**Kick-off: remotely driven pipe crawler with a cross arm for array ultrasonics**

Our inspection crews scan steel pipe for corrosion and check the metal beside girth welds, often from rope or scaffold. They need a remotely driven crawler that clings to the steel, runs round the pipe and carries an array probe on an arm lying along it. We plan 60 a year.

**Work**
- Pipes from 152.4 mm outside diameter up to flat plate, running round the pipe, in any position including overhead.
- Runs along the pipe are also wanted, from 1,500 mm diameter.
- Cross travel at least 450 mm. Scan speed at least 35 mm/s. A 128 mm side step within 4 s.
- The probe crosses weld caps 3 mm high.
- 6 kg carried on the arm on a vertical wall.
- A new pipe size is set on site, by hand or with hexagon keys.

**Safety**
- With the power off it stays on the steel and holds its place. One person can then get it off.
- A safety line stops a 0.3 m fall.

**Given neighbours**
- Probe: 128 elements at 1 mm, immersion type. Body 160 x 24 x 26 mm, ears 197 mm overall, nose 140.6 x 14.6 mm standing 12 mm below the body. It needs 8 to 12 mm of water to the steel.
- Water: 8 mm hose, 0.2 bar at the probe, at most 1 litre a minute.
- The existing ground box gives 24 V DC and 60 W continuous. It holds the motor drivers and stop button.
- The flaw detector takes position on both axes, in steps of 0.1 mm or finer.

**Limits**
- At most 22 kg without cables, and 1,200 mm long.
- IP65, -10 to +50 °C.

Processes and suppliers are open.

# The design

**What the wall asks of the machine**

I budget 18 kg: 9.5 for the crawler, 5.5 for the arm and 3 for carriages and probe holder. With the payload that is 24 kg, or 235 N. Going round a 273 mm pipe, the combined centre of mass lies about 155 mm from the pipe's axis and the treads at 136.5 mm, so the wheels must push 235 x 155 / 136.5 = 267 N. I allow 50 N more for rolling, cables and the probe's drag.

On a vertical pipe the cross slide lifts the payload and 3 kg of its own, 88 N, and drags the probe as well. Overhead, weight and probe springs both try to peel the front wheels off.

**Holding on without power**

A clamped ring or track can't sit on plate and needs a new size for each pipe. Electromagnets drop the machine when the supply fails. Four permanent-magnet wheels do neither.

Each wheel is 63 mm in diameter: an axially magnetised neodymium ring between two nickel-plated mild steel pole rings with knurled treads. I estimate 600 N of pull a wheel, against about 400 N on the worst one. With all four driven, 320 N needs a friction of 320 / 2,400 = 0.13. With one driven axle it would be 0.27, too much to count on from a wet wall.

The wheelbase is 140 mm. The belly is arched to 80 mm radius, which leaves 3.8 mm over the smallest pipe.

**One motor for two axles**

A 30 W brushless motor lies across the body. Its 156:1 gearhead drives a 26-tooth pinion, then an idler and a 40-tooth gear to each axle, 240:1 in all. The motor gives 0.096 N m x 240 x 0.65 = 15 N m at the axles, and 15 / 0.0315 = 476 N at the treads. At 2,840 rpm the crawler makes 39 mm/s.

The gears are 42CrMo4, module 1, hobbed, and run in grease. The 0.2 N m spring-applied brake acts ahead of the reduction, so it holds 0.2 x 240 / 0.0315 = 1,520 N at the treads. A 4 mm key through the motor cover releases it for as long as the key is held round, and a spring closes it again. The crawler is pushed to a plastic ramp that is to lift it off the steel.

**An arm that follows the pipe size**

From plate to the smallest pipe the arm must swing 84 degrees about the front axle. It swings only when the pipe size changes, so I leave out a motor.

Overhead on plate, the probe's reaction of 78 N (98 N from its springs less 20 N of weight) at 0.2 m and 14.5 kg at about 0.12 m come to 33 N m. Two smooth clamps of 18 mm radius, at a friction of 0.15, would each need 6 kN. Teeth do it with fingers. A thumb screw at 1 N m presses with about 625 N on a shoe with 25-degree flanks, which holds 625 / tan 25° x 0.018 = 24 N m, and there are two. Sixty teeth give steps of 6 degrees.

**Moving the probe along the pipe**

On a vertical pipe a belt would leave the payload hanging on a brake alone. A Tr12 x 3 screw has a lead angle of 5.2 degrees and holds if friction stays above about 0.09. A greased brass nut can fall below that and let 9 kg run down, so the cross motor has a spring-applied brake of 0.1 N m too. With no friction at all, the 88 N would turn it with 88 x 0.003 / (2π x 5.2) = 0.008 N m. Both brakes hang on the ground box's one brake output and open together, and the driver of the standing motor holds its axis meanwhile.

The 20 W gearmotor gives 0.045 N m x 5.2 x 0.27 x 2π / 0.003 m = 130 N, and 40 mm/s. The job asks 88 N of weight plus up to 98 N x 0.3 = 29 N of probe drag. At that speed the screw turns 13 times a second. Its first whirling speed, from a 9 mm root over 837 mm, is about 25.

Both carriages ride one MGN15 rail on a 45 x 20 mm hollow 6063 beam. With 50 N at 400 mm out, the beam bends 0.55 mm, which the sprung holder takes up. The travel between limit switches is 500 mm, with rubber buffers 3 mm beyond.

**Keeping water under the array**

The holder hangs on two links, each with a torsion spring of 42 N mm a degree. Wound 66 degrees they press with 2 x 42 x 66 / 85 = 65 N on the 273 mm pipe. That becomes 47 N on the smallest and 98 N on plate.

A gimbal lets the probe pitch from -32 to +16 degrees and roll 8 degrees each way. Four hardened domes square it to the surface and set the water path: 9.1 mm on the smallest pipe, 11.3 mm on plate, inside the probe's 8 to 12 mm. The pitch pivot lies 18.3 mm above the dome tips and the domes 20 mm either side of it, so on plate only a friction above 1.09 would tip the holder.

Four 1 mm jets pass about 0.8 litres a minute at 0.2 bar. Four 2.2 mm bleeds let it out at 0.8 kPa, which lifts the box with 5 N. A foam skirt closes the chamber.

**Knowing where it is**

Drive wheels can slip, so position comes from a separate 36 mm measuring wheel on a sprung arm. It gives 3,200 counts a turn, 28.3 a millimetre. On the arm a read head follows a scale tape. It works inductively because the magnet wheels stand close by.

**Making sixty a year**

That number carries no casting or moulding tools. Housings, brackets and carriages are milled from 6061 and anodised. Axles, hubs and pins are turned from 303 stainless. Covers are cut from 3 mm sheet, gaskets and skirt from sheet rubber and foam. Milling asks for round inside corners and few set-ups. Motors, gearheads, brakes, bearings, rail, screw, encoder, switches and plugs are bought.

**Cables and water**

Power and signals reach the ground box in separate cables, and position goes to the flaw detector in a third. A clamp on the rear wall takes their pull, up to the drive's 22 / 0.0315 = 700 N, off the plugs. The cables' plugs differ in size or keys. With one key, the tether's plug could enter the feedback socket and put motor current on signal pins, so it has two at 120 degrees, where the feedback's stand at 90. The hose and the read head's lead run in a drag chain of 36 mm bend radius. The probe's cable stays outside it.

**Putting it together and getting back in**

The motor goes on the gear cheek first, then housing, axle tubes and right cheek, then gears and axles, then the gear housing with its hubs. Arm brackets slide on the front hubs before the wheels. The cross arm is built on the bench and bolted on with two M8 screws.

In service, two pins and two stop screws free the water box, and a spanner changes the domes. The arm's circuit board comes out with its lid. The cross motor comes out with its can: a key loosens the coupling through a plugged hole, and the can's set screw is reached from below, past the end of the beam.

**Check against the brief**

- Pipe range, running round: met, with 3.8 mm under the belly at the smallest. On plate the saddle that joins arm and brackets passes the crawler's side walls by only about 0.5 mm.
- Running along a 1,500 mm pipe: missed. The water path falls to 5 mm, and the outer pole rings stand 4.7 mm or more off the steel, which weakens the pull. It can't be released for this without taller domes, by 3.5 mm at this diameter for 5 + 3.5 = 8.5 mm of water and by less on larger pipes, all domes changed by hexagon key, wheels in like steps whose outer pole rings follow the curve just off the steel, and a chain bracket that clears them. The wheels' pull is to be worked out and tested. The gimbal doesn't roll with the probe, and at 5.5 degrees its upper lug has 4 mm under it for a 3 mm weld cap. So the probe reaches only 750 x sin 5.5° = 72 mm either side of the crawler's middle, and wider bands take more runs.
- Cross travel: met, 500 mm. Scan speed: met, 39 mm/s. Side step: 128 / 40 = 3.2 s, met with room for starting and stopping.
- 6 kg on a wall: the drive has 476 N for 320. Grip is to be tested, since the magnet pull is an estimate. The cross slide's 130 N against 117 leaves little for the chain and rail, also to be tested.
- Overhead: on the smallest pipe about 14 N is left on the domes after weight, skirt and water. To be tested.
- Weld caps: on the carriages the links' feet hang lowest, and clear them by 2.1 mm on the smallest pipe. A crawler standing astride one there has only 0.7 mm under the beam's foot. For that gap and the saddle's 0.5 mm, play and tolerances are to be added up before release. The holder's two rollers are dragged sideways over them, to be tested.
- Pipe size set by hand or key: met, with two thumb screws, which take a 4 mm key on plate, and a socket screw in each roller fork.
- Power off: the brakes hold wheels and screw, and the wheels' grip is to be tested.
- Getting it off, by one person: missed. The ramp, a separate accessory, is still to be designed: its slope and its fit to each curve, so that one hand can push the crawler up it against the wheels' pull. Freed on a pipe's flank, 18 kg can roll down on the user until the key is let go and the wheel brake closes. The ramp is then to be tried with one hand on the key and one pushing.
- Fall of 0.3 m: an M10 eye in 20 mm of wall, to be drop-tested.
- Water flow: about 0.8 litres a minute of the 1 allowed, by estimate. Without loss the jets would pass 1.2, so the flow is to be measured, and the jets made smaller if it is over.
- Position steps: 0.035 mm on travel, met. The cross axis depends on the read head's interpolation, to be tested.
- Power: about 2.3 A, 55 W of the 60, with one axis running at its rated load and both brakes open. What the standing motor draws to hold its axis comes on top, and is to be measured before this counts as met. Both axes together would exceed 60 W, so they run in turn. How still the crawler stands on its driver while the cross slide runs is to be tested.
- Mass: 18 kg by estimate, to be weighed. Length: 1,069 mm, met.
- IP65 and temperature: to be tested. Below freezing the water needs antifreeze.

The model doesn't have the taller domes, the stepped wheels and their chain bracket, or the ramp.

design.py (build123d, millimetres) builds the pieces and their assembly, and ends with product, the parts list, where each made piece names the folder of its shop programs. Its other words: bodies: what moves as one, the first standing still; joins: how the copies of a body hold; joints: a tree, each at 0 in the pose drawn; stops: copies that meet at the end of a range; loops: pins that close a linkage; couples: gears, screws, belts and cables; followers: pushed along until they touch; springs: their two ends; cables: drawn only; order: each copy with the way it comes from, and how far; show: about six seconds of the product at work; stands: false if it is held, hung or bolted down; mounted: what a wall, door or bench holds; pushed: stays until it is moved on; bends: pressed aside as the other moves; yearly: how many are made in a year; spec: the ratings, loads, sizes and flows of such a product; drives: what moves each axis; tools: tool points with their payload. Part 1 of 4:

FILE: design.py
"""Magnetic pipe crawler with a screw-driven cross arm and a water-column ultrasonic array, standing on a DN250 pipe."""

import math
from functools import cache

from build123d import *


PX, NX, PY, NY, PZ, NZ = (1, 0, 0), (-1, 0, 0), (0, 1, 0), (0, -1, 0), (0, 0, 1), (0, 0, -1)
PITCH = {3: 0.5, 4: 0.7, 5: 0.8, 6: 1, 8: 1.25, 10: 1.5}
CLEAR = {3: 3.4, 4: 4.5, 5: 5.5, 6: 6.6, 8: 9}
CAP_HEAD = {3: 5.5, 4: 7, 5: 8.5, 6: 10, 8: 13}
CAP_BORE = {3: 6, 4: 7.5, 5: 9, 8: 14}
KEY_SIZE = {3: 2.5, 4: 3, 5: 4, 6: 5, 8: 6}
LEAD_IN = 0.5
SLIP = 0.03  # comes off a shaft that slides into its seat
TIGHT = 0.03  # goes on a made shaft that is pressed in, and comes off the reamer for a dowel
RING_FIT = 0.015  # comes off the bore that a bearing is pressed into, N7
GASKET, GASKET_W, REBATE = 1, 2.5, 0.8  # rubber under a stiff lid is squeezed by a fifth
FOAM, FOAM_W, FOAM_REBATE = 3, 3.5, 2  # closed-cell EPDM foam under a thin cover is squeezed by a third: 60 N, which bow the cover by 0.15
CORD, GROOVE_W, GROOVE_DEEP = 1.5, 2, 1.25  # an O-ring is squeezed by a sixth
# IP65: covers have gaskets, and the motor can has O-rings. The cheeks' joints and the hubs' spigots are closed with anaerobic flange sealant.
# All screws go in with threadlocker, which also seals the threads of sockets, glands, plugs and eye bolts

# Pipe: DN250, with a girth weld
PIPE_D, PIPE_WALL, PIPE_Z = 273, 4, 174
PIPE_FROM, PIPE_TO, WELD_X, WELD_W, WELD_H = -366, 592, 562, 36, 4
SMALLEST_PIPE = 152.4

# Crawler. Its origin lies midway between the axles; x runs along them, and it drives toward -y.
WHEEL_D, AXLE_Y = 63, 70
AXLE_RISE = math.sqrt(((PIPE_D + WHEEL_D) / 2) ** 2 - AXLE_Y**2)
HALF_WIDTH, HALF_LENGTH, TOP, ROOF_Y, ROOF_SLOPE, EDGE_R = 116, 72, 95, 47, 35, 8
FLOOR, FENDER_Z, LOBE_R, WAIST_Z, WAIST_R = 35, 45, 25, 52, 10
ARCH_R = 80  # the belly clears the smallest pipe
ARCH_Z = -math.sqrt(((SMALLEST_PIPE + WHEEL_D) / 2) ** 2 - AXLE_Y**2)
WALL_X, COVER_T = 63, 3
POD_X = HALF_WIDTH - COVER_T
GEAR_CHEEK_X, MIDDLE_FROM, MIDDLE_TO = -36, -27, 53
MIDDLE_X = (MIDDLE_FROM + MIDDLE_TO) / 2
NOTCH_X, NOTCH_Y, NOTCH_Z, FENDER_Y = 90, -45, 78, -50
POD_ROOM, POD_ROOM_AT, POD_FLOOR = (94, 50, 9), (5, 65), 5
GEAR_FLOOR_X = -53
COVER_SCREWS = [(-59, 52), (-59, 76), (62, 44), (62, 72)]
CHEEK_SCREWS = [(-34, 85), (34, 85), (-54, 46), (54, 46)]
GEAR_CASE_SCREWS = [(-20, 84), (20, 84), (0, 8), (-40, -3), (40, -3)]
POD_SCREWS = [(-20, 84), (20, 84), (-33, 48), (33, 48)]
LEFT_DOWELS, RIGHT_DOWELS, DOWEL_IN = [(0, 91), (65, 42)], [(-41, 40), (65, 42)], 5
SIGNAL_WAY, MOTOR_WAY, WAY_D = (52, 76), (37, 66), 12
SIGNAL_SOCKET_X, TETHER_SOCKET_X, EYE_X = -58, -17, 31
FEEDBACK_SOCKET, ARM_SOCKET = (-10, HALF_LENGTH, 62), (34, HALF_LENGTH, 66)
EYE_HEIGHT, EYE_OPENING, EYE_WIRE = 32, 15.5, 3.5  # either plug of the arm cable passes the eye
# The safety line is clipped to an M10 eye, DIN 580, in 20 mm of wall: it bears 6.8 kN sideways, and a fall of 0.3 m gives 3
SAFETY_EYE, SAFETY_EYE_THREAD = (-76, HALF_LENGTH, 52), 17
REAR_WALL = HALF_LENGTH - POD_ROOM_AT[0] - POD_ROOM[0] / 2
TIE_MOUNTS, TIE_Y, TIE_W = [(2, 10, TOP), (31, 10, TOP)], 4.6, 3
# A clamp on the rear wall takes the umbilical's pull, up to the drive's 700 N, off the plugs: its cap closes the grooves on the jackets by an eighth
GRIP_X, GRIP_Y, GRIP_Z, GRIP_W, GRIP_L, GRIP_CAP_T, GRIP_SCREWS = 39, 131, 82, 14, 44, 8, (-16.5, 16.5)
GRIP_CABLES = {"tether": (-8, 7, 6.1), "signal": (0, 4.5, 4), "feedback": (8, 6, 5.3)}  # place, cable and groove
GRIP_FOOT, GRIP_FOOT_X, GRIP_FOOT_Z, GRIP_FOOT_T, GRIP_FOOT_SCREWS = (46, 16, 0), -10, 46, 11, (-26, -13)
BELLY, BELLY_Z, BELLY_ROOM, BELLY_FLOOR = (78, 92, 5), 8, (64, 64, 6), 3
BELLY_SCREWS = [(x, y) for x in (-28, 28) for y in (-41, 41)]
BOARD, BOARD_T, BOARD_Z, BOARD_HOLE = (61, 61, 5), 1.6, 17, 3.2
BOARD_SCREWS = [(x, y) for x in (-25, 25) for y in (-25, 25)]
BOARD_PLUGS = {"tether": (11, 22), "feedback": (-18, 12), "arm": (2, 12), "motor": (19, 12), "signal": (-22, -15), "wheel": (-13, 22)}
BELLY_GLAND = (-13, BELLY[1] / 2, 27)

# Drive train, in grease: gearhead 156 : 1, then 26 to 40 teeth through an idler to each axle, 240 : 1 in all
MODULE, PINION_TEETH, IDLER_TEETH, AXLE_TEETH, BACKLASH = 1, 26, 62, 40, 0.08
MOTOR_Z, GEAR_X, GEAR_W, GEAR_HUB, GEAR_HUB_D, GEAR_KEY, PINION_W, PINION_HUB = 63, -51, 10, 10, 19, 16, 12, 9
GEAR_SHOULDER = GEAR_X + GEAR_W + GEAR_HUB
GEARHEAD_D, GEARHEAD_PILOT, GEARHEAD_PCD, MOTOR_HOLE = 42, 28, 35, 44  # 42 mm planetary gearhead, four M4
SHAFT_D, KEY_W, KEYSEAT, KEYWAY_TO = 12, 4, 2.5, 7.8  # key 4 x 4, DIN 6885
AXLE_D, AXLE_HOLE, TUBE_D, TUBE_SEAT = 16, 17, 25, 3
HUB_D, HUB_L, HUB_SPIGOT, HUB_SEAT, HUB_PCD, HUB_BEARING_Z = 36, 23, 21, 4, 29, 11
AXLE_FLOAT = 0.25  # an axle's outer rings slide in their hubs, so far off each shoulder, and the body's tolerances can't pinch them
AXLE_BEARING, FIXED_BEARING, SMALL_BEARING = (12, 24, 6, 15.8), (8, 19, 6, 11.5), (8, 16, 5, 10.6)  # 6901, 698 and 688: bore, outside, width, inner ring
# A wheel pulls about 600 N by an estimate of its magnet circuit; weight, payload and probe spring pull on it with 400 N at most
# The crawler is to be driven on and off the steel over a plastic ramp, still to be designed: 15 mm thick at its end, where the pull should have faded to a hand's force.
# Without power, a 4 mm key through the motor cover turns the brake's release, which springs shut when the key is let go; the spur and planet gears run backward, and it is pushed there by hand
RELEASE_HOLE, RELEASE_KEY = 8, 4
WHEEL_X, POLE_W, POLE_RECESS_D, POLE_RECESS, POLE_SPIGOT = 87, 16, 48, 6, 20
MAGNET_D, MAGNET_W, CAP_D, CAP_T, WHEEL_KEY = 55, 18, 22, 4, 32
WHEEL_MID = WHEEL_X + POLE_W + MAGNET_W / 2
WHEEL_OUT = WHEEL_X + 2 * POLE_W + MAGNET_W
BEARING_X = WALL_X + HUB_BEARING_Z
AXLE_END = WHEEL_OUT - POLE_RECESS - 0.5
SLEEVE_L = WHEEL_X + POLE_RECESS - BEARING_X - AXLE_BEARING[2]
IDLER_W, IDLER_HOLES, IDLER_HOLE_D, IDLER_HOLE_PCD, IDLER_PIN_D, IDLER_COLLAR = 2 * AXLE_BEARING[2], 6, 9, 42, 8, 15
IDLER_X = GEAR_X + (GEAR_W - IDLER_W) / 2

# The measuring wheel trails from the rear axle tube, between the drive wheels
FEELER_X, FEELER_W, FEELER_L, FEELER_R, FEELER_JOURNAL, FEELER_BUSH_D, FEELER_SHOULDER = 35, 10, 40, 22.5, 24, 28, 28
FEELER_FLANGE, FEELER_FLANGE_T, FEELER_FLOAT = 32, 1.8, 0.2  # the bush's flange keeps the arm in place when frost loosens the acetal in its seat
FEELER_STOP_R, FEELER_PIN_R, FEELER_DOWN, FEELER_UP = 21, 25, 25, 48  # it hangs 20 degrees lower on the smallest pipe, 31 higher on plate, and 40 along a 1500 mm pipe
MEASURING_D, MEASURING_CORD, MEASURING_W, MEASURING_HUB, ENCODER_SHAFT = 36, 3, 6, 12, 4
MEASURING_RIM, MEASURING_ROOT, MEASURING_GROOVE = 34.5, 30.2, 2.8  # a 28 x 3 O-ring is stretched on by 8%, and the groove's walls pinch it
# Its spring gives 6 N mm a degree: 12 N at the tyre here, 8 N on the smallest pipe, and 900 MPa at the stop
FEELER_COIL_X, FEELER_COIL_R, FEELER_WIRE, FEELER_PITCH, FEELER_LEGS, FEELER_PRELOAD = 41.5, 16, 2, 2.3, (12, 20), 70

# Arm. Its origin lies on the front axle; y points back to the crawler and z away from the pipe.
TILT, TILT_FLAT = 42, -12  # on this pipe and on plate; on the smallest pipe it is 72
BRACKET_X, BRACKET_W, BRACKET_R, BOSS_TOP = 64.5, 20, 25, 33.5
# Each bracket swings in two acetal bushes, on journals either side of the hub's teeth; their flanges shut teeth and shoe in
TILT_JOURNAL, TILT_BORE, TILT_BUSH_L, TILT_FLANGE, TILT_FLANGE_T = 34, 40, 3, 52, 1.2
# On plate the thumb screws stand in the notches, and are worked with a 4 mm L-key, which swings 68 degrees there with the carriages driven aside
KNOB_D, KNOB_H, KNOB_L, KNOB_DOG, KNOB_KEY, KNOB_SOCKET, KNOB_OPEN = 21, 8, 21, 3, 4, 4, 490
# Each thumb screw presses a toothed shoe into its hub, in steps of 6 degrees. Finger-tight, at 1 N m, the two hold 48 N m
# with no friction on the teeth; the arm asks 22, and 33 with the payload
LOCK_MODULE, LOCK_TEETH, LOCK_ANGLE, SHOE_L, SHOE_W, SHOE_T, SHOE_LIFT, SHOE_FLOOR = 0.6, 60, 25, 13.5, 10, 6, 1.6, 3
BUTTON_T, NECK_D, T_SLOT_W, T_SLOT_H, T_SLOT_MOUTH = 1.2, 4, 6.5, 1.3, 4.2  # a button on the screw's point lifts the shoe out again
SHOE_RANGE = (-0.05, SHOE_LIFT)  # as it is tightened, the shoe beds a little into the teeth
LOCK_R, TOOTHED_D = LOCK_MODULE * LOCK_TEETH / 2, LOCK_MODULE * (LOCK_TEETH + 2)
SHOE_WAY_TO = LOCK_R - LOCK_MODULE + SHOE_T + SHOE_LIFT
TEETH_FROM, TEETH_TO = (BRACKET_X - WALL_X + (BRACKET_W + side * SHOE_L) / 2 for side in (-1, 1))
BEAM_REAR, BEAM_FRONT, BEAM_BOTTOM, BEAM_TOP, BEAM_FROM, BEAM_TO = -49, -94, -2, 18, -508, 405
BEAM_VOID, BEAM_VOID_AT = (18, 11, 3), (-67, 7.5)
BEAM_MID_Z = (BEAM_BOTTOM + BEAM_TOP) / 2
SADDLE_REAR, SADDLE_TOP, SADDLE_NOTCH, SADDLE_NOTCH_Y = -22, 21, 52, -37
SADDLE_SCREWS = [(-41, -36.5), (41, -36.5)]
BRACKET_SCREWS, BRACKET_DOWELS = [(-41, 4.5), (-41, 14.5)], [(-32, 2.5), (-27.5, 16.5)]
FOOT, FOOT_Y, FOOT_T = (116, 62, 5), -59, 10
FOOT_SCREWS = [(x, y) for x in (-46, 46) for y in (-85, -53.5)]
SCREW_Y, SCREW_Z, SCREW_D, SCREW_ROOT, SCREW_LEAD = -85, 51, 12, 9, 3  # Tr12 x 3
IDLE_X, IDLE_L, DRIVE_X, DRIVE_L, HOUSING_FRONT = -487, 48, 350, 82, -125
IDLE_REAR, IDLE_TOP, DRIVE_TOP = -74, 65, 73
IDLE_SCREW, DRIVE_SCREWS = -15, (18, 44)
RAIL_W, RAIL_H, RAIL_PITCH, RAIL_HOLES = 15, 10, 40, 21  # MGN15 rail
RAIL_X, RAIL_L = (IDLE_X + DRIVE_X) / 2, DRIVE_X - IDLE_X - 2
RAIL_SCREWS = [(k - (RAIL_HOLES - 1) / 2) * RAIL_PITCH for k in range(RAIL_HOLES)]
RUNNER_L, RUNNER_BODY, RUNNER_W, RUNNER_FROM, RUNNER_TO = 58.8, 44, 32, 22, 34  # MGN15H runner
RUNNER_SCREWS = [(x, SCREW_Y + y) for x in (-12.5, 12.5) for y in (-12.5, 12.5)]
TAPE_Y, TAPE_FROM, TAPE_W, TAPE_T, CARRIER_W, CARRIER_T = -60, -467, 11, 1.2, 16, 0.3
READ_GAP, READ_SLOT = 0.4, 0.8  # the read head is set on a feeler gauge, by its slots; over a 3 mm pattern this gap leaves it 43% of the field
TAPE_CLAMP, TAPE_CLAMP_AT, TAPE_CLAMP_T, TAPE_CLAMP_SCREWS = (42, 22, 2), (-483, -62), 3, (-2, 12)
BUFFER_AT, BUFFER_D, BUFFER_OUT, BUFFER_IN = (-107, 35), 8, 3, 2
FLAG_ROOM, FLAG_ROOM_AT, FLAG_ROOM_DEEP = (11, 12, 3), (-116.5, 25), 18
SENSOR_X, SENSOR_D, SENSOR_LIP, SENSOR_GAP, SENSOR_SCREW_Y = 8, 8, 0.5, 1, -100  # at the buffer the flag covers three quarters of the switch's face
RETAINER_D, RETAINER_T, RETAINER_SCREWS, SHOULDER_HOLE, LOCKNUT_L = 35, 3.5, (-13, 13), 16, 7
RETAINER_LAND_D, RETAINER_LAND = 18.8, 0.5  # the land enters the seat and clamps the outer rings, and the flange stands off the housing
RETAINER_FLAT = 16.5  # the runner's end cap passes under this flat when the buffer gives
CAN_D, CAN_SEAT_D, CAN_SEAT, CAN_OUT, CAN_BORE, CAN_FLOOR, CAN_SPIGOT_D, CAN_SPIGOT = 37, 34, 34, 68, 27, 5, 33, 10
CAN_X = DRIVE_X + DRIVE_L - CAN_SEAT
CAN_SET_SCREW, CAP_SET_SCREW, DIMPLE, COUPLING_X, COUPLING_L = 70, (3.5, 24, 0), 1.3, 20, 24
CAN_GROOVES = [(CAN_SEAT_D, 3), (CAN_SPIGOT_D, CAN_SEAT + CAN_OUT + 7.5)]  # the bore that each O-ring seals, and its place along the can
ACCESS_PLUGS = [(COUPLING_X + x, -56, SCREW_Z - 5) for x in (4, COUPLING_L - 4)]  # a key reaches the coupling's screws here
ARM_MOTOR_D, ARM_MOTOR_L, ARM_MOTOR_PILOT, ARM_MOTOR_PCD = 26, 122, 14, 20  # gearhead 22, coreless motor 57, brake 36 and encoder 7 long, four M3
MOTOR_CAP_X, MOTOR_CAP_L, TURRET_L, TURRET_W, TURRET_Y = DRIVE_X + DRIVE_L + CAN_OUT, 34, 28, 24, 50
MOTOR_CAP_ROOM, TURRET_HOLE, TURRET_WAY = 31, (11, 28), 8
EARTH_TAG_T, EARTH_TAG_L = 0.5, 18

# Encoder box behind the beam: the leads of read head, switches and arm motor plug into a board on its lid
BOX_X, BOX_L, BOX_SIDE, BOX_AT, LID_T = 211, 52, 48, (-21, 26), 4
BOX_BOTTOM = BOX_AT[1] - BOX_SIDE / 2
BOX_ROOM, BOX_ROOM_AT, BOX_SCREWS = (40, 34, 10), (-21, 29), (16, 47)
LID_SCREWS = [(-41.5, 46.5), (-0.5, 46.5), (-40, 7), (-2, 7)]
BOX_SOCKET, BOX_GLANDS = (-17, 32), [(-34, 29), (-29, 17)]  # each lead has a gland of its own
RIB_Y, RIB_T, RIB_W, RIB_L = -9, 6, 20, 13
ARM_BOARD, ARM_BOARD_X, ARM_BOARD_SCREWS = (38, 24, 2), 24.5, [(-15, -5), (-15, 5)]
ARM_BOARD_PLUGS = {"arm": (-3, 5), "motor": (-2, -6), "read head": (12.5, 7.5), "left switch": (12.5, 0), "right switch": (12.5, -7.5)}

# Carriages, each about its own middle
TRAVEL, OVERRUN, SLIDE_X, CARRIAGE_SPAN = 500, 3, -87, 265  # the travel lies between the limit switches; the buffers follow after the overrun
PLATE_W, PLATE_REAR, PLATE_TOP, APRON_W, APRON_REAR, APRON_FRONT, APRON_BOTTOM = 34, -60, 39, 60, -102, -114, 29
SLIDE_MIN = IDLE_X + BUFFER_OUT + (APRON_W + CARRIAGE_SPAN) / 2 - SLIDE_X
SLIDE_MAX = SLIDE_MIN + TRAVEL + 2 * OVERRUN
BLOCK_W, BLOCK_FRONT, BLOCK_TOP, BLOCK_SCREWS, BLOCK_SEAT = 23, -112, 65, (-65, -106), 59
WING_X, WING_T, WING_TOP, WING_SCREW_X = -42, 5, 62, -21
NUT_D, NUT_FLANGE, NUT_FLAT, NUT_FLANGE_T, NUT_SCREWS = 18, 38, 22, 5, (-14, 14)
FLAG_T, FLAG_SCREWS, FLAG_Y, FLAG_TRIP = 8, (20.5, 26.5), -107, 1  # a switch trips when the flag's tip is so far short of its axis
FLAG_TIP = APRON_W / 2 + BUFFER_OUT + OVERRUN + SENSOR_X - FLAG_TRIP
FORK_W, FORK_GAP, FORK_R, HINGE, STOP_R = 34, 27.6, 9, (-134, 6), 21
PIN_D, BUSH_D, BUSH_L, BUSH_FLANGE, BUSH_FLANGE_T = 6, 8, 6, 12, 1  # flanged polymer bush 6 x 8 x 6
LINK_L, CLEVIS_W, CLEVIS_GAP, EAR_R, LINK_ARM_W, LINK_FOOT_R = 85, 48, 36.2, 13, 14, 11
LIFT_UP, LIFT_DOWN = 27, 24  # on plate the links stand 17 degrees higher than here, on the smallest pipe 19 lower
# The link springs, 42 N mm a degree each, give 65 N at the probe here and 47 N on the smallest pipe; overhead, weight takes 20 N of that,
# the skirt 8 and the water 5. At the upper stop their wire bears 930 MPa, against 1085 allowed
COIL_R, COIL_WIRE, COIL_PITCH, COIL_TURNS, COIL_LEG, COIL_PRELOAD = 15, 3.5, 3.8, 6.25, 21, 66
PITCH_PIN_D, LOCK_D, LOCK_H, LOCK_L, LOCK_STEM = 10, 17, 7, 30, 11
PITCH_RANGE, PITCH_STOP_R = (-32, 16), 20  # the holder stands at -25 degrees on plate, and at 9 on the smallest pipe

# Drag chain, 20 x 26 outside. Its links butt when straight, so the run on the carriage can't sag on to the screw; only the anchor lets it swing back
CHAIN_LINKS, CHAIN_PITCH, CHAIN_R, CHAIN_H, CHAIN_W, CHAIN_BEND, ANCHOR_BEND = 19, 24, 36, 20, 26, (-0.2, 44), (-12, 44)
CHAIN_Z, CHAIN_OPEN, CHAIN_SCREWS = 51, (2, 3, 5, 9, 14, 15, 18), (-5, 5)
# Hose and lead turn up between anchor and side cover, and a clip on the post holds them above the roof at every tilt
CHAIN_START, CHAIN_POST, GUIDE_AT = (-156, 14), (-147, -132, -14, 101), (-9, 96)
GUIDE_D, GUIDE_W, GUIDE_REACH = 9.5, 9, 10
TOW_X, TOW_SCREWS, TOW_PAD = -22, (-7, 7), 2
CHAIN_BRACKET_X, CHAIN_STEP_X, CHAIN_SHELF, CHAIN_SHELF_T, CHAIN_LEG_T, CHAIN_ANCHOR = -131, -102, 33, 4, 10, 15
LEAD_CLIPS, CLIP_Z, SHELF_CLIP = (-458, -428, -212, 158), 12, (-124, -19)

# Probe holder. Its origin lies on the pipe under the probe; y points back to the crawler and z away from the pipe.
PIVOT_Z, ROLL_Z, ROLL = 17, 19, 8  # the pivot lies so low that drag tips the holder only beyond 1.1 times the load on its pins
GIMBAL, GIMBAL_Z, GIMBAL_T, GIMBAL_ROOM = (264, 94, 10), 34, 12, (238, 64.4, 6)
LEAD_NOTCH_W, LEAD_NOTCH_Z = 24, 24
SKIRTING_L, SKIRTING_Y, SKIRTING_Z, ROLL_STOPS, SKIRTING_SCREW_Z = 208, 45, 16, (-50, 50), 22
ROLL_PIN_L, ROLL_PIN_JOURNAL, ROLL_PIN_HEAD, ROLL_PIN_HEAD_H = 20, 8, 12, 5  # M8; the head stops it 1 short of the seat's floor
WATER_BOX, WATER_BOX_FROM, WATER_BOX_TO = (228, 62, 8), 6.5, 52  # its underside clears the crown of a 1500 mm pipe by 1.4
PROBE_ROOM, PROBE_FLOOR, WINDOW = (208, 44, 6), 22, (141, 15, 3.5)  # window for 128 elements at 1 mm
CHAMBER, CHAMBER_TOP, CHAMBER_WALL, WATER_PATH = (160, 40, 6), 11, 1.5, 10
JET_D = 1  # four jets meter 0.8 litres a minute from 0.2 bar, and the bleeds let that out at 0.8 kPa
BLEED_D, BLEEDS = 2.2, [(x, y) for x in (-75, 75) for y in (-16.5, 16.5)]
NIPPLES = [(x, y) for y in (17, -17) for x in (-55, 55)]
WEAR_PIN_X, WEAR_PIN_Y, WEAR_HEAD_D, WEAR_DOME_R = 98, 20, 21, 15  # four hardened domes square the probe to any diameter, and ride over welds
WEAR_SHANK, WEAR_RELIEF, WEAR_FLATS = 9, 2, 18  # M6
WEAR_PINS = [(x, y) for x in (-WEAR_PIN_X, WEAR_PIN_X) for y in (-WEAR_PIN_Y, WEAR_PIN_Y)]
WEAR_PIN_TIP = math.sqrt((PIPE_D / 2 + WEAR_DOME_R) ** 2 - WEAR_PIN_Y**2) - PIPE_D / 2 - WEAR_DOME_R
SKIRT_W, SKIRT_T, SKIRT_SEAT = 6, 16, 10  # soft semi-closed EPDM foam, 3 kPa, faced with PTFE film where it slides
PROBE_L, PROBE_W, PROBE_TOP, PROBE_TAB, PROBE_LEAD_Z = 160, 24, 48, 10, 45.5
CLAMP_X, CLAMP_L, CLAMP_W, CLAMP_TOP, CLAMP_SCREWS = 89.5, 18, 43, 50, (-16.5, 16.5)
ROLLER_X, ROLLER_Y, ROLLER_D, ROLLER_W, TYRE_CORD, ROLLER_FORK_W, ROLLER_FORK_GAP = 86, 63, 30, 18, 4, 36, 20.4
ROLLER_RIM, ROLLER_ROOT, ROLLER_GROOVE = 28, 22.3, 3.7  # a 20 x 4 O-ring is stretched on by 11%, and lies too deep to be rolled out sideways
ROLLER_FORK_Y, ROLLER_FORK_HEEL, FORK_SCREW_Z, FORK_SLOT = SKIRTING_Y + 7, GIMBAL[1] / 2 + 0.5, 20.5, 3
ROLLER_Z = math.sqrt(((PIPE_D + ROLLER_D) / 2) ** 2 - ROLLER_Y**2) - PIPE_D / 2


def polar(r, angle, centre=(0, 0)):
    return centre[0] + r * math.cos(math.radians(angle)), centre[1] + r * math.sin(math.radians(angle))


def bearing_of(a, b):
    return math.degrees(math.atan2(b[1] - a[1], b[0] - a[0]))


def knee(a, ra, b, rb, side):
    """The point ra from a and rb from b, to the left (1) or right (-1) of the line from a to b."""
    d = math.dist(a, b)
    return polar(ra, bearing_of(a, b) + side * math.degrees(math.acos((ra**2 + d**2 - rb**2) / (2 * ra * d))), a)


def ring_of(pcd, count, centre=(0, 0), first=45):
    return [polar(pcd / 2, first + k * 360 / count, centre) for k in range(count)]


def at(point, way=PZ):
    """A place whose z axis points along way."""
    return Plane(point, PY if abs(way[0]) == 1 else PX, way).location


def across(x):
    """The sketch plane square to the axles at x; its coordinates are y and z."""
    return Plane.YZ.offset(x)


def on_x(x, points):
    return [(x, *p) for p in points]


def on_z(z, points):
    return [(*p, z) for p in points]


# Places that follow from the sizes
SHOULDER = (HALF_LENGTH - EDGE_R, TOP - EDGE_R - (HALF_LENGTH - EDGE_R - ROOF_Y) * math.tan(math.radians(ROOF_SLOPE)))
ROOF = [(*SHOULDER, EDGE_R), (ROOF_Y, TOP - EDGE_R, EDGE_R), (-ROOF_Y, TOP - EDGE_R, EDGE_R), (-SHOULDER[0], SHOULDER[1], EDGE_R)]
ROOF_OUT = (0, *polar(1, 90 - ROOF_SLOPE))
ROOF_MID = polar(EDGE_R, 90 - ROOF_SLOPE, ((SHOULDER[0] + ROOF_Y) / 2, (SHOULDER[1] + TOP - EDGE_R) / 2))
AXLES, MOTOR = [(-AXLE_Y, 0), (AXLE_Y, 0)], (0, MOTOR_Z)
IDLERS = [knee(MOTOR, MODULE * (PINION_TEETH + IDLER_TEETH) / 2, axle, MODULE * (IDLER_TEETH + AXLE_TEETH) / 2, side) for axle, side in zip(AXLES, (-1, 1))]
HUB_SCREWS = [p for axle in AXLES for p in ring_of(HUB_PCD, 4, axle)]
GEARHEAD_SCREWS = ring_of(GEARHEAD_PCD, 4, MOTOR)
GRIP_TAPS = [(GRIP_X + x, HALF_LENGTH, GRIP_FOOT_Z) for x in GRIP_FOOT_SCREWS]
SCREW_AT = (SCREW_Y, SCREW_Z)
PIPE_IN_ARM = polar(math.hypot(AXLE_Y, AXLE_RISE), bearing_of((0, 0), (AXLE_Y, -AXLE_RISE)) - TILT)
PIVOT = knee(HINGE, LINK_L, PIPE_IN_ARM, PIPE_D / 2 + PIVOT_Z, -1)
LINK_ANGLE = bearing_of(HINGE, PIVOT)
LINK_END = polar(LINK_L, LINK_ANGLE)
LOCK_WAY = (0, *polar(1, LINK_ANGLE - 90))
HOLDER_ANGLE = TILT + bearing_of(PIPE_IN_ARM, PIVOT) % 360 - 90
LINK_SLOPE = (LINK_ANGLE + 180 + TILT - HOLDER_ANGLE) % 360
PITCH_STOP = polar(LINK_L - PITCH_STOP_R, LINK_ANGLE)
FEELER_ANGLE = bearing_of(AXLES[1], knee(AXLES[1], FEELER_L, (0, -AXLE_RISE), (PIPE_D + MEASURING_D) / 2, 1))
FEELER_STOP = polar(FEELER_STOP_R, 90, AXLES[1])
HUB_DOWEL = (HUB_PCD / 2 - AXLE_Y, 0)
PITCH_PIN_X = GIMBAL[0] / 2 + BUSH_FLANGE_T + 0.2
LINK_MID_X = (CLEVIS_W - LINK_ARM_W) / 2


def chain_headings(slide):
    """The way each link of the drag chain points: out from the bracket on the arm, round the loop and back to the left carriage."""
    first, straight = 180, CHAIN_LINKS / 2
    for _ in range(60):
        headings = [min(360, first + CHAIN_TURN * max(0, k - straight)) for k in range(CHAIN_LINKS)]
        x, y = chain_pins(headings)[-1]
        straight += (x - CHAIN_END[0] - slide) / (2 * CHAIN_PITCH)
        first += math.degrees((y - CHAIN_END[1]) / (CHAIN_PITCH * (straight + 4)))
    return headings


def chain_pins(headings):
    pins = [CHAIN_START]
    for heading in headings:
        pins.append(polar(CHAIN_PITCH, heading, pins[-1]))
    return pins


def chain_bends(slide):
    headings = chain_headings(slide)
    return [b - a for a, b in zip([180, *headings], [*headings, 360])]


CHAIN_TURN = 2 * math.degrees(math.asin(CHAIN_PITCH / 2 / CHAIN_R))
CHAIN_END = (SLIDE_X - CARRIAGE_SPAN / 2 + TOW_X, PLATE_REAR + TOW_PAD + CHAIN_H / 2)
LINK_HEADINGS = chain_headings(0)


def meshed(centre, teeth, turn, other, other_teeth):
    """The turn of a gear at other that meshes with the gear at centre."""
    line = bearing_of(centre, other)
    return line + 180 + 180 / other_teeth - (turn - line) * teeth / other_teeth


IDLER_TURNS = [meshed(MOTOR, PINION_TEETH, 0, idler, IDLER_TEETH) for idler in IDLERS]
AXLE_TURNS = [meshed(idler, IDLER_TEETH, turn, axle, AXLE_TEETH) for idler, turn, axle in zip(IDLERS, IDLER_TURNS, AXLES)]


# Outlines and holes that many pieces use


def band(circles):
    """The outline drawn anticlockwise round circles (u, v, r): a negative r is a hollow, 0 a sharp corner."""
    runs = []
    for a, b in zip(circles, [*circles[1:], circles[0]]):
        heading = bearing_of(a, b) - math.degrees(math.asin((b[2] - a[2]) / math.dist(a[:2], b[:2])))
        runs.append((heading, polar(a[2], heading - 90, a), polar(b[2], heading - 90, b)))
    edges = []
    for circle, before, after in zip(circles, [runs[-1], *runs], runs):
        if circle[2]:
            turn = (after[0] - before[0]) % 360 - (360 if circle[2] < 0 else 0)
            edges.append(Edge.make_three_point_arc(before[2], polar(circle[2], before[0] + turn / 2 - 90, circle), after[1]))
        edges.append(Edge.make_line(after[1], after[2]))
    return Face(Wire(edges))


def arc_slot(centre, r, start, end, width):
    """A round-ended slot along an arc, between two angles."""
    half, mid = width / 2, (start + end) / 2
    sides = [Edge.make_three_point_arc(*(polar(r + s, a, centre) for a in (start, mid, end))) for s in (half, -half)]
    ends = [Edge.make_three_point_arc(polar(r + half, a, centre), polar(half, a + t, polar(r, a, centre)), polar(r - half, a, centre)) for a, t in ((start, -90), (end, 90))]
    return Face(Wire([sides[0], ends[1], sides[1], ends[0]]))


def spun(outline):
    """The solid that an outline of (diameter, z) sweeps about z."""
    corners = [(d / 2, 0, z) for d, z in outline]
    return Solid.revolve(Face(Wire.make_polygon([p for p, q in zip(corners, corners[-1:] + corners) if p != q])), 360, Axis.Z)


def shaft(steps, lead=LEAD_IN):
    """The outline of a stepped shaft, (diameter, from, to) in rising order, with its outer edges chamfered."""
    outline = []
    for k, (d, z0, z1) in enumerate(steps):
        low = lead if k == 0 or steps[k - 1][0] < d - 3 * lead else 0
        high = lead if k == len(steps) - 1 or steps[k + 1][0] < d - 3 * lead else 0
        outline += [(d - 2 * low, z0), (d, z0 + low), (d, z1 - high), (d - 2 * high, z1)]
    return outline


def rod(steps, lead=LEAD_IN):
    return spun([(0, steps[0][1]), *shaft(steps, lead), (0, steps[-1][2])])


def tube(steps, bore, lead=LEAD_IN):
    z0, z1 = steps[0][1], steps[-1][2]
    return spun([*shaft(steps, lead), (bore + 2 * lead, z1), (bore, z1 - lead), (bore, z0 + lead), (bore + 2 * lead, z0)])


def sink(points, out, steps):
    """Cuts a hole at each point of a face that looks along out; steps are (diameter, depth)."""
    cutter = spun([(0, -steps[0][1]), *((d, -depth) for d, depth in steps), (0, -steps[-1][1])])
    add([at(p, out) * cutter for p in points], mode=Mode.SUBTRACT)


def point_of(d):
    return d / 2 * math.tan(math.radians(20))


def bored(points, out, d, depth):
    sink(points, out, [(d, 0), (d, depth)])


def seat(points, out, d, depth, lead=LEAD_IN):
    sink(points, out, [(d + 2 * lead, 0), (d, lead), (d, depth)])


def tapped(points, out, d, depth):
    core, drilled = d - PITCH[d], depth + 3 * PITCH[d]
    sink(points, out, [(d, 0), (d, depth), (core, depth), (core, drilled), (0, drilled + point_of(core))])


def counterbored(points, out, d, head, depth):
    sink(points, out, [(CAP_BORE[d], 0), (CAP_BORE[d], head), (CLEAR[d], head), (CLEAR[d], depth)])


def countersunk(points, out, d, depth):
    sink(points, out, [(2.24 * d, 0), (CLEAR[d], (2.24 * d - CLEAR[d]) / 2), (CLEAR[d], depth)])


def prism(plane, outline, amount, mode=Mode.ADD):
    """Extrudes an outline, laid on a plane, along that plane's normal."""
    extrude(plane * outline, amount, dir=plane.z_dir, mode=mode)


def pad(size, centre=(0, 0), grow=0):
    """A rectangle (length, width, corner radius) about a centre."""
    u, v, r = size[0] / 2 - size[2], size[1] / 2 - size[2], size[2] + grow if size[2] else 0
    return band([(centre[0] + a * u, centre[1] + b * v, r) for a, b in ((1, -1), (1, 1), (-1, 1), (-1, -1))])


def patch(u0, u1, v0, v1, r=0):
    return pad((abs(u1 - u0), abs(v1 - v0), r), ((u0 + u1) / 2, (v0 + v1) / 2))


def disc(d, centre=(0, 0)):
    return Face(Wire.make_circle(d / 2, Plane((*centre, 0))))


def hexagon(across_flats):
    return band([(*polar(across_flats / math.sqrt(3), 60 * k), 0) for k in range(6)])


def level(z):
    return Plane.XY.offset(z)


def facing(y):
    """The sketch plane at y that looks along -y; its coordinates are x and z."""
    return Plane.XZ.offset(-y)


def teeth_outline(teeth, module, angle, backlash):
    """Involute teeth with one tooth on +x; their tips run out past the blank."""
    pitch, pressure = module * teeth / 2, math.radians(angle)
    base, root, tip = pitch * math.cos(pressure), pitch - 1.25 * module, pitch + 1.1 * module
    involute = lambda a: math.tan(a) - a
    half = lambda r: math.degrees((math.pi * module / 2 - backlash) / (2 * pitch) + involute(pressure) - involute(math.acos(min(base / r, 1))))
    edges = []
    for k in range(teeth):
        mid, step = k * 360 / teeth, 360 / teeth
        up, down = ([polar(r, mid + side * half(r)) for r in (root, pitch, tip)] for side in (-1, 1))
        edges += [Edge.make_three_point_arc(*up), Edge.make_line(up[2], down[2]), Edge.make_three_point_arc(*down[::-1]), Edge.make_line(down[0], polar(root, mid + step - half(root)))]
    return Face(Wire(edges))


def cut_teeth(teeth, width, module=MODULE, angle=20, backlash=BACKLASH):
    prism(level(0), disc(module * (teeth + 4)) - teeth_outline(teeth, module, angle, backlash), width, Mode.SUBTRACT)


def tyre_groove(rim, root, width, z):
    """The groove at z for an O-ring that runs as a tyre."""
    prism(level(z - width / 2), disc(rim + 1) - disc(root), width, Mode.SUBTRACT)


def key_socket(top, depth):
    """A broached hexagon for the 4 mm key, in a drilled hole."""
    sink([(0, 0, top)], PZ, [(KNOB_KEY + 2, 0), (KNOB_KEY, 1), (KNOB_KEY, depth + 1), (0, depth + 1 + point_of(KNOB_KEY))])
    prism(level(top), hexagon(KNOB_KEY + 0.05), -depth, Mode.SUBTRACT)


def torsion_spring(r, wire, pitch, turns, legs):
    """A right-hand coil about z that starts on +x, with a straight leg at each end."""
    coil = Edge.make_helix(pitch, turns * pitch, r)
    first = Edge.make_line(coil @ 0 - Vector(PY) * legs[0], coil @ 0)
    last = Edge.make_line(coil @ 1, coil @ 1 + Vector(polar(legs[1], 90 + 360 * turns)))
    sweep(Plane(first @ 0, z_dir=PY) * disc(wire), Wire([first, coil, last]), is_frenet=True)


def keyway(z0, z1):
    prism(level(z0), patch(0, KEYWAY_TO, -KEY_W / 2, KEY_W / 2), z1 - z0, Mode.SUBTRACT)


def keyseat(z, length):
    prism(across(SHAFT_D / 2 - KEYSEAT), key_outline(length, (0, z)), KEYSEAT, Mode.SUBTRACT)


def key_outline(length, centre=(0, 0)):
    return band([(centre[0], centre[1] + side * (length - KEY_W) / 2, KEY_W / 2) for side in (-1, 1)])


# Crawler


def cheek_outline():
    waist = HALF_LENGTH + WAIST_R
    return band([(AXLE_Y, 0, LOBE_R), (waist, WAIST_Z, -WAIST_R), *ROOF, (-waist, WAIST_Z, -WAIST_R), (-AXLE_Y, 0, LOBE_R), (0, ARCH_Z, -ARCH_R)])


def pod_outline():
    return band([(HALF_LENGTH - 3, FLOOR + 3, 3), *ROOF, (2 - HALF_LENGTH, FENDER_Z + 1, 2), (FENDER_Y, FLOOR + 5, 5)])


def pod_mouth(side, floor):
    """The room in a pod, its gasket rebate, the cover's screw holes and the notch that clears a thumb screw."""
    mouth = across(side * POD_X)
    prism(mouth, pad(POD_ROOM, POD_ROOM_AT), -side * (POD_X - floor), Mode.SUBTRACT)
    prism(mouth, pad(POD_ROOM, POD_ROOM_AT, FOAM_W), -side * FOAM_REBATE, Mode.SUBTRACT)
    tapped(on_x(side * POD_X, COVER_SCREWS), (side, 0, 0), 3, 7)
    inner = WALL_X - 10 if side > 0 else WALL_X
    prism(facing(NOTCH_Y), patch(side * inner, side * NOTCH_X, FLOOR - 10, NOTCH_Z, 5), HALF_LENGTH, Mode.SUBTRACT)  # round corners for a stiff cutter


@cache
def make_gear_housing():
    front, rear = IDLERS
    idler_r, axle_r = MODULE * IDLER_TEETH / 2 + 2, MODULE * AXLE_TEETH / 2 + 2
    gear_room = band([(AXLE_Y, 0, axle_r), (*rear, idler_r), (*MOTOR, 17), (*front, idler_r), (-AXLE_Y, 0, axle_r), (*GEAR_CASE_SCREWS[3], -7),
                      (*front, idler_r), (*GEAR_CASE_SCREWS[2], -8), (*rear, idler_r), (*GEAR_CASE_SCREWS[4], -7)])
    with BuildPart() as housing:
        prism(across(-WALL_X), cheek_outline(), WALL_X + GEAR_CHEEK_X)
        prism(across(-POD_X), pod_outline(), POD_X - WALL_X)
        pod_mouth(-1, WALL_X)
        prism(across(GEAR_FLOOR_X), gear_room, GEAR_CHEEK_X - GEAR_FLOOR_X, Mode.SUBTRACT)
        for idler in IDLERS:
            prism(across(GEAR_FLOOR_X), disc(IDLER_COLLAR, idler), IDLER_X - 0.1 - GEAR_FLOOR_X)
        seat(on_x(IDLER_X - 0.1, IDLERS), PX, IDLER_PIN_D, 7, 0.3)
        bored([(GEAR_FLOOR_X, *MOTOR)], PX, CAP_D + 3, CAP_T)
        seat(on_x(-WALL_X, AXLES), NX, HUB_SPIGOT, WALL_X + GEAR_FLOOR_X)
        sink([(-WALL_X, *HUB_DOWEL)], NX, [(3.6, 0), (3 + SLIP, 0.3), (3 + SLIP, DOWEL_IN), (0, DOWEL_IN + point_of(3))])
        counterbored(on_x(GEAR_FLOOR_X, HUB_SCREWS), PX, 3, 3.4, WALL_X + GEAR_FLOOR_X)
        counterbored(on_x(-WALL_X, GEAR_CASE_SCREWS), NX, 4, 4.5, WALL_X + GEAR_CHEEK_X)
        bored([(GEAR_CHEEK_X, *SIGNAL_WAY)], PX, WAY_D, 32)
        bored([(SIGNAL_SOCKET_X, *ROOF_MID)], ROOF_OUT, 9, 12)  # M9 x 0.5 for a size 0 socket
        bored([SAFETY_EYE], PY, 10, REAR_WALL + 1)
    return housing.part


@cache
def make_gear_cheek():
    thick = MIDDLE_FROM - GEAR_CHEEK_X
    with BuildPart() as cheek:
        prism(across(GEAR_CHEEK_X), cheek_outline(), thick)
        seat(on_x(MIDDLE_FROM, AXLES), PX, HUB_SPIGOT, thick)
        bored([(MIDDLE_FROM, *MOTOR)], PX, 22, thick)
        seat([(MIDDLE_FROM, *MOTOR)], PX, GEARHEAD_PILOT, 2.5, 0.3)
        counterbored(on_x(GEAR_CHEEK_X, GEARHEAD_SCREWS + CHEEK_SCREWS), NX, 4, 4.4, thick)
        bored(on_x(GEAR_CHEEK_X, GEAR_CASE_SCREWS), NX, 4, thick)
        seat(on_x(GEAR_CHEEK_X, IDLERS), NX, IDLER_PIN_D, thick)
        seat(on_x(MIDDLE_FROM, LEFT_DOWELS), PX, 4 - TIGHT, DOWEL_IN + 0.5, 0.3)
        bored([(GEAR_CHEEK_X, *SIGNAL_WAY)], NX, WAY_D, thick)
    return cheek.part


@cache
def make_motor_housing():
    length = MIDDLE_TO - MIDDLE_FROM
    front_top, rear_top, front_low, rear_low = [(*p, -5) for p in CHEEK_SCREWS]
    outside = band([(HALF_LENGTH - 3, FLOOR + 3, 3), *ROOF[:2], (28 - HALF_LENGTH, TOP - 28, 28), (24 - HALF_LENGTH, FLOOR + 24, 24)])
    room = band([(27, 47, 6), (39, 42, -5), rear_low, (61, 57, 6), (61, 73, 6), (46, 84, 6), rear_top, (22, 81, 6), (-22, 81, 6), front_top, (-46, 83, 6), (-62, 68, 6), (-61, 57, 6), front_low,
                 (-39, 42, -5), (-27, 47, 6)])  # thick enough for blind screw holes in floor and roof
    with BuildPart() as housing:
        prism(across(MIDDLE_FROM), outside, length)
        prism(across(MIDDLE_FROM), room, length, Mode.SUBTRACT)
        tapped(on_x(MIDDLE_FROM, CHEEK_SCREWS), NX, 4, 9)
        tapped(on_x(MIDDLE_TO, CHEEK_SCREWS), PX, 4, 9)
        seat(on_x(MIDDLE_FROM, LEFT_DOWELS), NX, 4 + SLIP, DOWEL_IN + 1, 0.3)
        seat(on_x(MIDDLE_TO, RIGHT_DOWELS), PX, 4 + SLIP, DOWEL_IN + 1, 0.3)
        prism(level(FLOOR), pad(BELLY_ROOM, (MIDDLE_X, 0)), 10, Mode.SUBTRACT)
        tapped([(MIDDLE_X + x, y, FLOOR) for x, y in BELLY_SCREWS], NZ, 3, 7)
        tapped(TIE_MOUNTS, PZ, 3, 4.8)
        bored([(TETHER_SOCKET_X, *ROOF_MID)], ROOF_OUT, 15, 10)  # M15 x 1 for a size 2 socket
        bored([FEEDBACK_SOCKET], PY, 15, 8)
        bored([ARM_SOCKET], PY, 12, 8)  # M12 x 1 for a size 1 socket
        bored([(EYE_X, *ROOF_MID)], ROOF_OUT, 6, 8)
        tapped(GRIP_TAPS, PY, 6, 10.5)
    return housing.part


def cable_grooves():
    for y, _, groove in GRIP_CABLES.values():
        prism(across(-GRIP_W / 2), disc(groove, (GRIP_Y + y, GRIP_Z)), GRIP_W, Mode.SUBTRACT)


@cache
def make_cable_bracket():
    """It passes under the arm plug, and leaves it room to be pulled."""
    front, rear = GRIP_Y - GRIP_L / 2, GRIP_Y + GRIP_L / 2
    low, high = (GRIP_FOOT_Z + side * GRIP_FOOT[1] / 2 for side in (-1, 1))
    outline = band([(HALF_LENGTH, low, 0), (front + 6, high, high - low), (rear - 4, GRIP_Z - 14, 4), (rear, GRIP_Z, 0), (front, GRIP_Z, 0), (front - 6, high + 6, -6), (HALF_LENGTH, high, 0)])
    with BuildPart() as bracket:
        prism(across(-GRIP_W / 2), outline, GRIP_W)
        prism(facing(HALF_LENGTH), pad(GRIP_FOOT, (GRIP_FOOT_X, GRIP_FOOT_Z)), -GRIP_FOOT_T)
        cable_grooves()
        bored([(x, HALF_LENGTH, GRIP_FOOT_Z) for x in GRIP_FOOT_SCREWS], NY, CLEAR[6], GRIP_FOOT_T)
        tapped([(0, GRIP_Y + y, GRIP_Z) for y in GRIP_SCREWS], PZ, 4, 10)
    return bracket.part


@cache
def make_cable_cap():
    with BuildPart() as cap:
        prism(level(GRIP_Z), pad((GRIP_W, GRIP_L, 0), (0, GRIP_Y)), GRIP_CAP_T)
        cable_grooves()
        counterbored([(0, GRIP_Y + y, GRIP_Z + GRIP_CAP_T) for y in GRIP_SCREWS], PZ, 4, 4, GRIP_CAP_T)
    return cap.part


@cache
def make_right_cheek():
    thick = WALL_X - MIDDLE_TO
    with BuildPart() as cheek:
        prism(across(MIDDLE_TO), cheek_outline(), thick)
        seat(on_x(WALL_X, AXLES), PX, HUB_SPIGOT, thick)
        counterbored(on_x(MIDDLE_TO, HUB_SCREWS), NX, 3, 3.4, thick)
        counterbored(on_x(WALL_X, CHEEK_SCREWS), PX, 4, 5.4, thick)
        bored(on_x(WALL_X, POD_SCREWS), PX, 4, thick)
        seat(on_x(WALL_X, RIGHT_DOWELS), PX, 4 - TIGHT, thick, 0.3)
        seat([(WALL_X, *HUB_DOWEL)], PX, 3 + SLIP, DOWEL_IN, 0.3)
        seat([(MIDDLE_TO, *FEELER_STOP)], NX, 4 - TIGHT, thick, 0.3)
        bored([(WALL_X, *MOTOR)], PX, MOTOR_HOLE, thick)
        bored([(WALL_X, *MOTOR_WAY)], PX, WAY_D, thick)
    return cheek.part


@cache
def make_motor_pod():
    with BuildPart() as pod:
        prism(across(WALL_X), pod_outline(), POD_X - WALL_X)
        pod_mouth(1, WALL_X + POD_FLOOR)
        bored(on_x(WALL_X, POD_SCREWS), NX, CLEAR[4], POD_FLOOR)
        seat(on_x(WALL_X, RIGHT_DOWELS), NX, 4 + SLIP, DOWEL_IN + 1, 0.3)
        bored([(WALL_X, *MOTOR)], NX, MOTOR_HOLE, POD_FLOOR)
        bored([(WALL_X, *MOTOR_WAY)], NX, WAY_D, POD_FLOOR)
    return pod.part


@cache
def make_side_cover():
    with BuildPart() as cover:
        prism(level(0), pod_outline(), COVER_T)
        bored(on_z(COVER_T, COVER_SCREWS), PZ, CLEAR[3], COVER_T)
    return cover.part


@cache
def make_motor_cover():
    with BuildPart() as cover:
        add(make_side_cover())
        bored([(*MOTOR, COVER_T)], PZ, RELEASE_HOLE, COVER_T)
    return cover.part


def gasket(opening, width=GASKET_W, thick=GASKET):
    with BuildPart() as ring:
        prism(level(0), pad(opening, grow=width - 0.2), thick)
        prism(level(0), pad(opening), thick, Mode.SUBTRACT)
    return ring.part


@cache
def make_cover_gasket():
    return gasket(POD_ROOM, FOAM_W, FOAM)


@cache
def make_belly_gasket():
    return gasket(BELLY_ROOM)


@cache
def make_belly_box():
    with BuildPart() as box:
        prism(level(BELLY_Z), pad(BELLY), FLOOR - BELLY_Z)
        prism(level(BOARD_Z), pad(BELLY_ROOM), FLOOR - BOARD_Z, Mode.SUBTRACT)
        for size in ((BELLY_ROOM[0], 41, 6), (41, BELLY_ROOM[1], 6)):  # leaves a post for the board in each corner
            prism(level(BELLY_Z + BELLY_FLOOR), pad(size), BOARD_Z - BELLY_Z, Mode.SUBTRACT)
        prism(level(FLOOR), pad(BELLY_ROOM, grow=GASKET_W), -REBATE, Mode.SUBTRACT)
        tapped(on_z(BOARD_Z, BOARD_SCREWS), PZ, 3, 5.5)
        bored([BELLY_GLAND], PY, 8, (BELLY[1] - BELLY_ROOM[1]) / 2)
        counterbored(on_z(BELLY_Z, BELLY_SCREWS), NZ, 3, 3, FLOOR - BELLY_Z)
    return box.part


@cache
def make_junction_board():
    with BuildPart() as board:
        prism(level(0), pad(BOARD), BOARD_T)
        bored(on_z(BOARD_T, BOARD_SCREWS), PZ, BOARD_HOLE, BOARD_T)
    return board.part

def hub_blank(*steps):
    floor = HUB_BEARING_Z - AXLE_FLOAT
    inside = [(AXLE_BEARING[1] + 1, HUB_L), (AXLE_BEARING[1], HUB_L - LEAD_IN), (AXLE_BEARING[1], floor), (21, floor), (21, floor - 1), (AXLE_HOLE, floor - 1), (AXLE_HOLE, -HUB_SEAT)]
    return spun(shaft([(HUB_SPIGOT - SLIP, -HUB_SEAT, 0), *steps]) + inside)


@cache
def make_hub():
    with BuildPart() as hub:
        add(hub_blank((HUB_D - 0.05, 0, HUB_L)))
        tapped(on_z(0, ring_of(HUB_PCD, 4)), NZ, 3, 6.5)
    return hub.part


HUB_DOWEL_HOLE = (HUB_PCD / 2, 0, 0)
TOOTHED_STEPS = [(TILT_JOURNAL - 0.1, 0, TEETH_FROM), (TOOTHED_D - 0.05, TEETH_FROM, TEETH_TO), (TILT_JOURNAL - 0.1, TEETH_TO, HUB_L)]


@cache
def make_toothed_hub():
    """Its journals lie below the teeth's roots, so that the hob runs out over them; a dowel clocks it and takes the arm's torque."""
    with BuildPart() as hub:
        add(hub_blank(*TOOTHED_STEPS))
        cut_teeth(LOCK_TEETH, HUB_L, LOCK_MODULE, LOCK_ANGLE, 0)
        tapped(on_z(0, ring_of(HUB_PCD, 4)), NZ, 3, 6.5)
        sink([HUB_DOWEL_HOLE], NZ, [(3.6, 0), (3 - TIGHT, 0.3), (3 - TIGHT, DOWEL_IN), (0, DOWEL_IN + point_of(3))])
    return hub.part


@cache
def make_tilt_bush():
    with BuildPart() as bush:
        add(tube([(TILT_FLANGE, -TILT_FLANGE_T, 0), (TILT_BORE + 0.06, 0, TILT_BUSH_L)], TILT_JOURNAL, 0.3))
    return bush.part


def axle_tube(*steps):
    length, spigot = MIDDLE_TO - MIDDLE_FROM, HUB_SPIGOT - SLIP
    with BuildPart() as sleeve:
        add(tube([(spigot, -TUBE_SEAT, 0), *steps, (spigot, length, length + TUBE_SEAT)], AXLE_HOLE, 0.3))
    return sleeve.part


@cache
def make_axle_tube():
    return axle_tube((TUBE_D, 0, MIDDLE_TO - MIDDLE_FROM))


@cache
def make_rear_tube():
    """The feeler swings on its thin end, against the shoulder."""
    shoulder = FEELER_SHOULDER - MIDDLE_FROM
    return axle_tube((FEELER_BUSH_D, 0, shoulder), (FEELER_JOURNAL - 0.1, shoulder, MIDDLE_TO - MIDDLE_FROM))


AXLE_KEYS = [(-WHEEL_MID, WHEEL_KEY), (WHEEL_MID, WHEEL_KEY), ((GEAR_X + GEAR_SHOULDER) / 2, GEAR_KEY)]


@cache
def make_axle():
    journal, nose = BEARING_X + AXLE_BEARING[2], SHAFT_D - SLIP
    with BuildPart() as axle:
        add(rod([(nose, -AXLE_END, -journal), (SHAFT_D, -journal, GEAR_SHOULDER), (AXLE_D, GEAR_SHOULDER, BEARING_X), (SHAFT_D, BEARING_X, journal), (nose, journal, AXLE_END)]))
        for z, length in AXLE_KEYS:
            keyseat(z, length)
        for side in (-1, 1):
            tapped([(0, 0, side * AXLE_END)], (0, 0, side), 5, 10)
    return axle.part


def spacer(length):
    with BuildPart() as ring:
        add(tube([(AXLE_D, 0, length)], SHAFT_D + 0.1, 0.3))
    return ring.part


@cache
def make_seal_sleeve():
    return spacer(SLEEVE_L)


@cache
def make_gear_spacer():
    return spacer(BEARING_X + GEAR_X)


@cache
def make_pole_ring():
    with BuildPart() as pole:  # the tread is finely knurled, to grip a wet wall
        add(tube([(WHEEL_D, 0, POLE_W), (POLE_SPIGOT, POLE_W, POLE_W + 2)], SHAFT_D))
        seat([(0, 0, 0)], NZ, POLE_RECESS_D, POLE_RECESS)
        seat([(0, 0, POLE_RECESS)], NZ, SHAFT_D, 1)
        keyway(0, POLE_W + 2)
    return pole.part


@cache
def make_magnet_sleeve():
    with BuildPart() as sleeve:
        add(tube([(WHEEL_D - 1, 0, MAGNET_W)], MAGNET_D + 0.1, 0.3))
    return sleeve.part


@cache
def make_shaft_cap():
    with BuildPart() as cap:
        add(rod([(CAP_D, 0, CAP_T)]))
        countersunk([(0, 0, CAP_T)], PZ, 5, CAP_T)
    return cap.part


def gear_blank(teeth, width, bore, hub=0):
    with BuildPart() as blank:
        prism(level(0), disc(MODULE * (teeth + 2)), width)
        if hub:
            prism(level(width), disc(GEAR_HUB_D), hub)
        seat([(0, 0, width + hub)], PZ, bore, width + hub)
    return blank.part


@cache
def make_pinion():
    with BuildPart() as pinion:
        add(gear_blank(PINION_TEETH, PINION_W, SHAFT_D, PINION_HUB))
        cut_teeth(PINION_TEETH, PINION_W)
        keyway(0, PINION_W + PINION_HUB)
    return pinion.part


@cache
def make_idler():
    with BuildPart() as idler:
        add(gear_blank(IDLER_TEETH, IDLER_W, AXLE_BEARING[1] - RING_FIT))
        cut_teeth(IDLER_TEETH, IDLER_W)
        bored(on_z(IDLER_W, ring_of(IDLER_HOLE_PCD, IDLER_HOLES, first=0)), PZ, IDLER_HOLE_D, IDLER_W)
    return idler.part


@cache
def make_axle_gear():
    with BuildPart() as gear:
        add(gear_blank(AXLE_TEETH, GEAR_W, SHAFT_D, GEAR_HUB))
        cut_teeth(AXLE_TEETH, GEAR_W)
        keyway(0, GEAR_W + GEAR_HUB)
    return gear.part


@cache
def make_idler_pin():
    """The bearings slide on, and lie between its collar and a boss in the gear housing."""
    collar = GEAR_CHEEK_X - IDLER_X
    with BuildPart() as pin:
        add(rod([(IDLER_PIN_D - SLIP, -6, 0), (AXLE_BEARING[0] - 0.01, 0, IDLER_W), (IDLER_COLLAR, IDLER_W, collar), (IDLER_PIN_D + TIGHT, collar, collar + 8)]))
    return pin.part


@cache
def make_feeler_arm():
    """It points along +y; the notch in its rim runs on the stop pin."""
    stop = 90 - FEELER_ANGLE
    with BuildPart() as arm:
        prism(across(-FEELER_W / 2), band([(0, 0, FEELER_R), (FEELER_L, 0, 8)]), FEELER_W)
        prism(across(-FEELER_W / 2), arc_slot((0, 0), FEELER_STOP_R, stop - FEELER_UP + 0.3, stop + FEELER_DOWN - 0.3, 4.2), FEELER_W, Mode.SUBTRACT)
        seat([(FEELER_W / 2, 0, 0)], PX, FEELER_BUSH_D, FEELER_W)
        seat([(-FEELER_W / 2, 0, 0)], NX, FEELER_BUSH_D, 1)
        seat([(FEELER_W / 2, FEELER_PIN_R, 0)], PX, 4 - TIGHT, FEELER_W, 0.3)
        bored([(FEELER_W / 2, FEELER_L, 0)], PX, 9, FEELER_W)  # M9 x 0.5 for the encoder's bush
    return arm.part


@cache
def make_feeler_bush():
    with BuildPart() as bush:
        add(tube([(FEELER_FLANGE, 0, FEELER_FLANGE_T), (FEELER_BUSH_D + 0.06, FEELER_FLANGE_T, MIDDLE_TO - FEELER_SHOULDER - 2 * FEELER_FLOAT)], FEELER_JOURNAL, 0.3))
    return bush.part


# The spring's legs press outward, the first on the stop pin and the last on the pin in the arm
FEELER_COIL_FROM = 90 + math.degrees(math.acos((FEELER_COIL_R + FEELER_WIRE / 2 + 2) / FEELER_STOP_R))
FEELER_COIL_TO = FEELER_ANGLE - math.degrees(math.acos((FEELER_COIL_R + FEELER_WIRE / 2 + 2) / FEELER_PIN_R))
FEELER_TURNS = 5 + (FEELER_COIL_TO - FEELER_COIL_FROM) / 360


@cache
def make_feeler_spring():
    with BuildPart() as spring:
        torsion_spring(FEELER_COIL_R, FEELER_WIRE, FEELER_PITCH, FEELER_TURNS, FEELER_LEGS)
    return spring.part


MEASURING_SCREW = (MEASURING_HUB / 2, 0, 1.5 * MEASURING_W)


@cache
def make_measuring_wheel():
    with BuildPart() as wheel:  # on its rubber tyre, 3200 counts a turn give 28.3 a millimetre
        add(tube([(MEASURING_RIM, 0, MEASURING_W), (MEASURING_HUB, MEASURING_W, 2 * MEASURING_W)], ENCODER_SHAFT, 0.3))
        tyre_groove(MEASURING_RIM, MEASURING_ROOT, MEASURING_GROOVE, MEASURING_W / 2)
        bored([MEASURING_SCREW], PX, 3, MEASURING_HUB / 2)
    return wheel.part
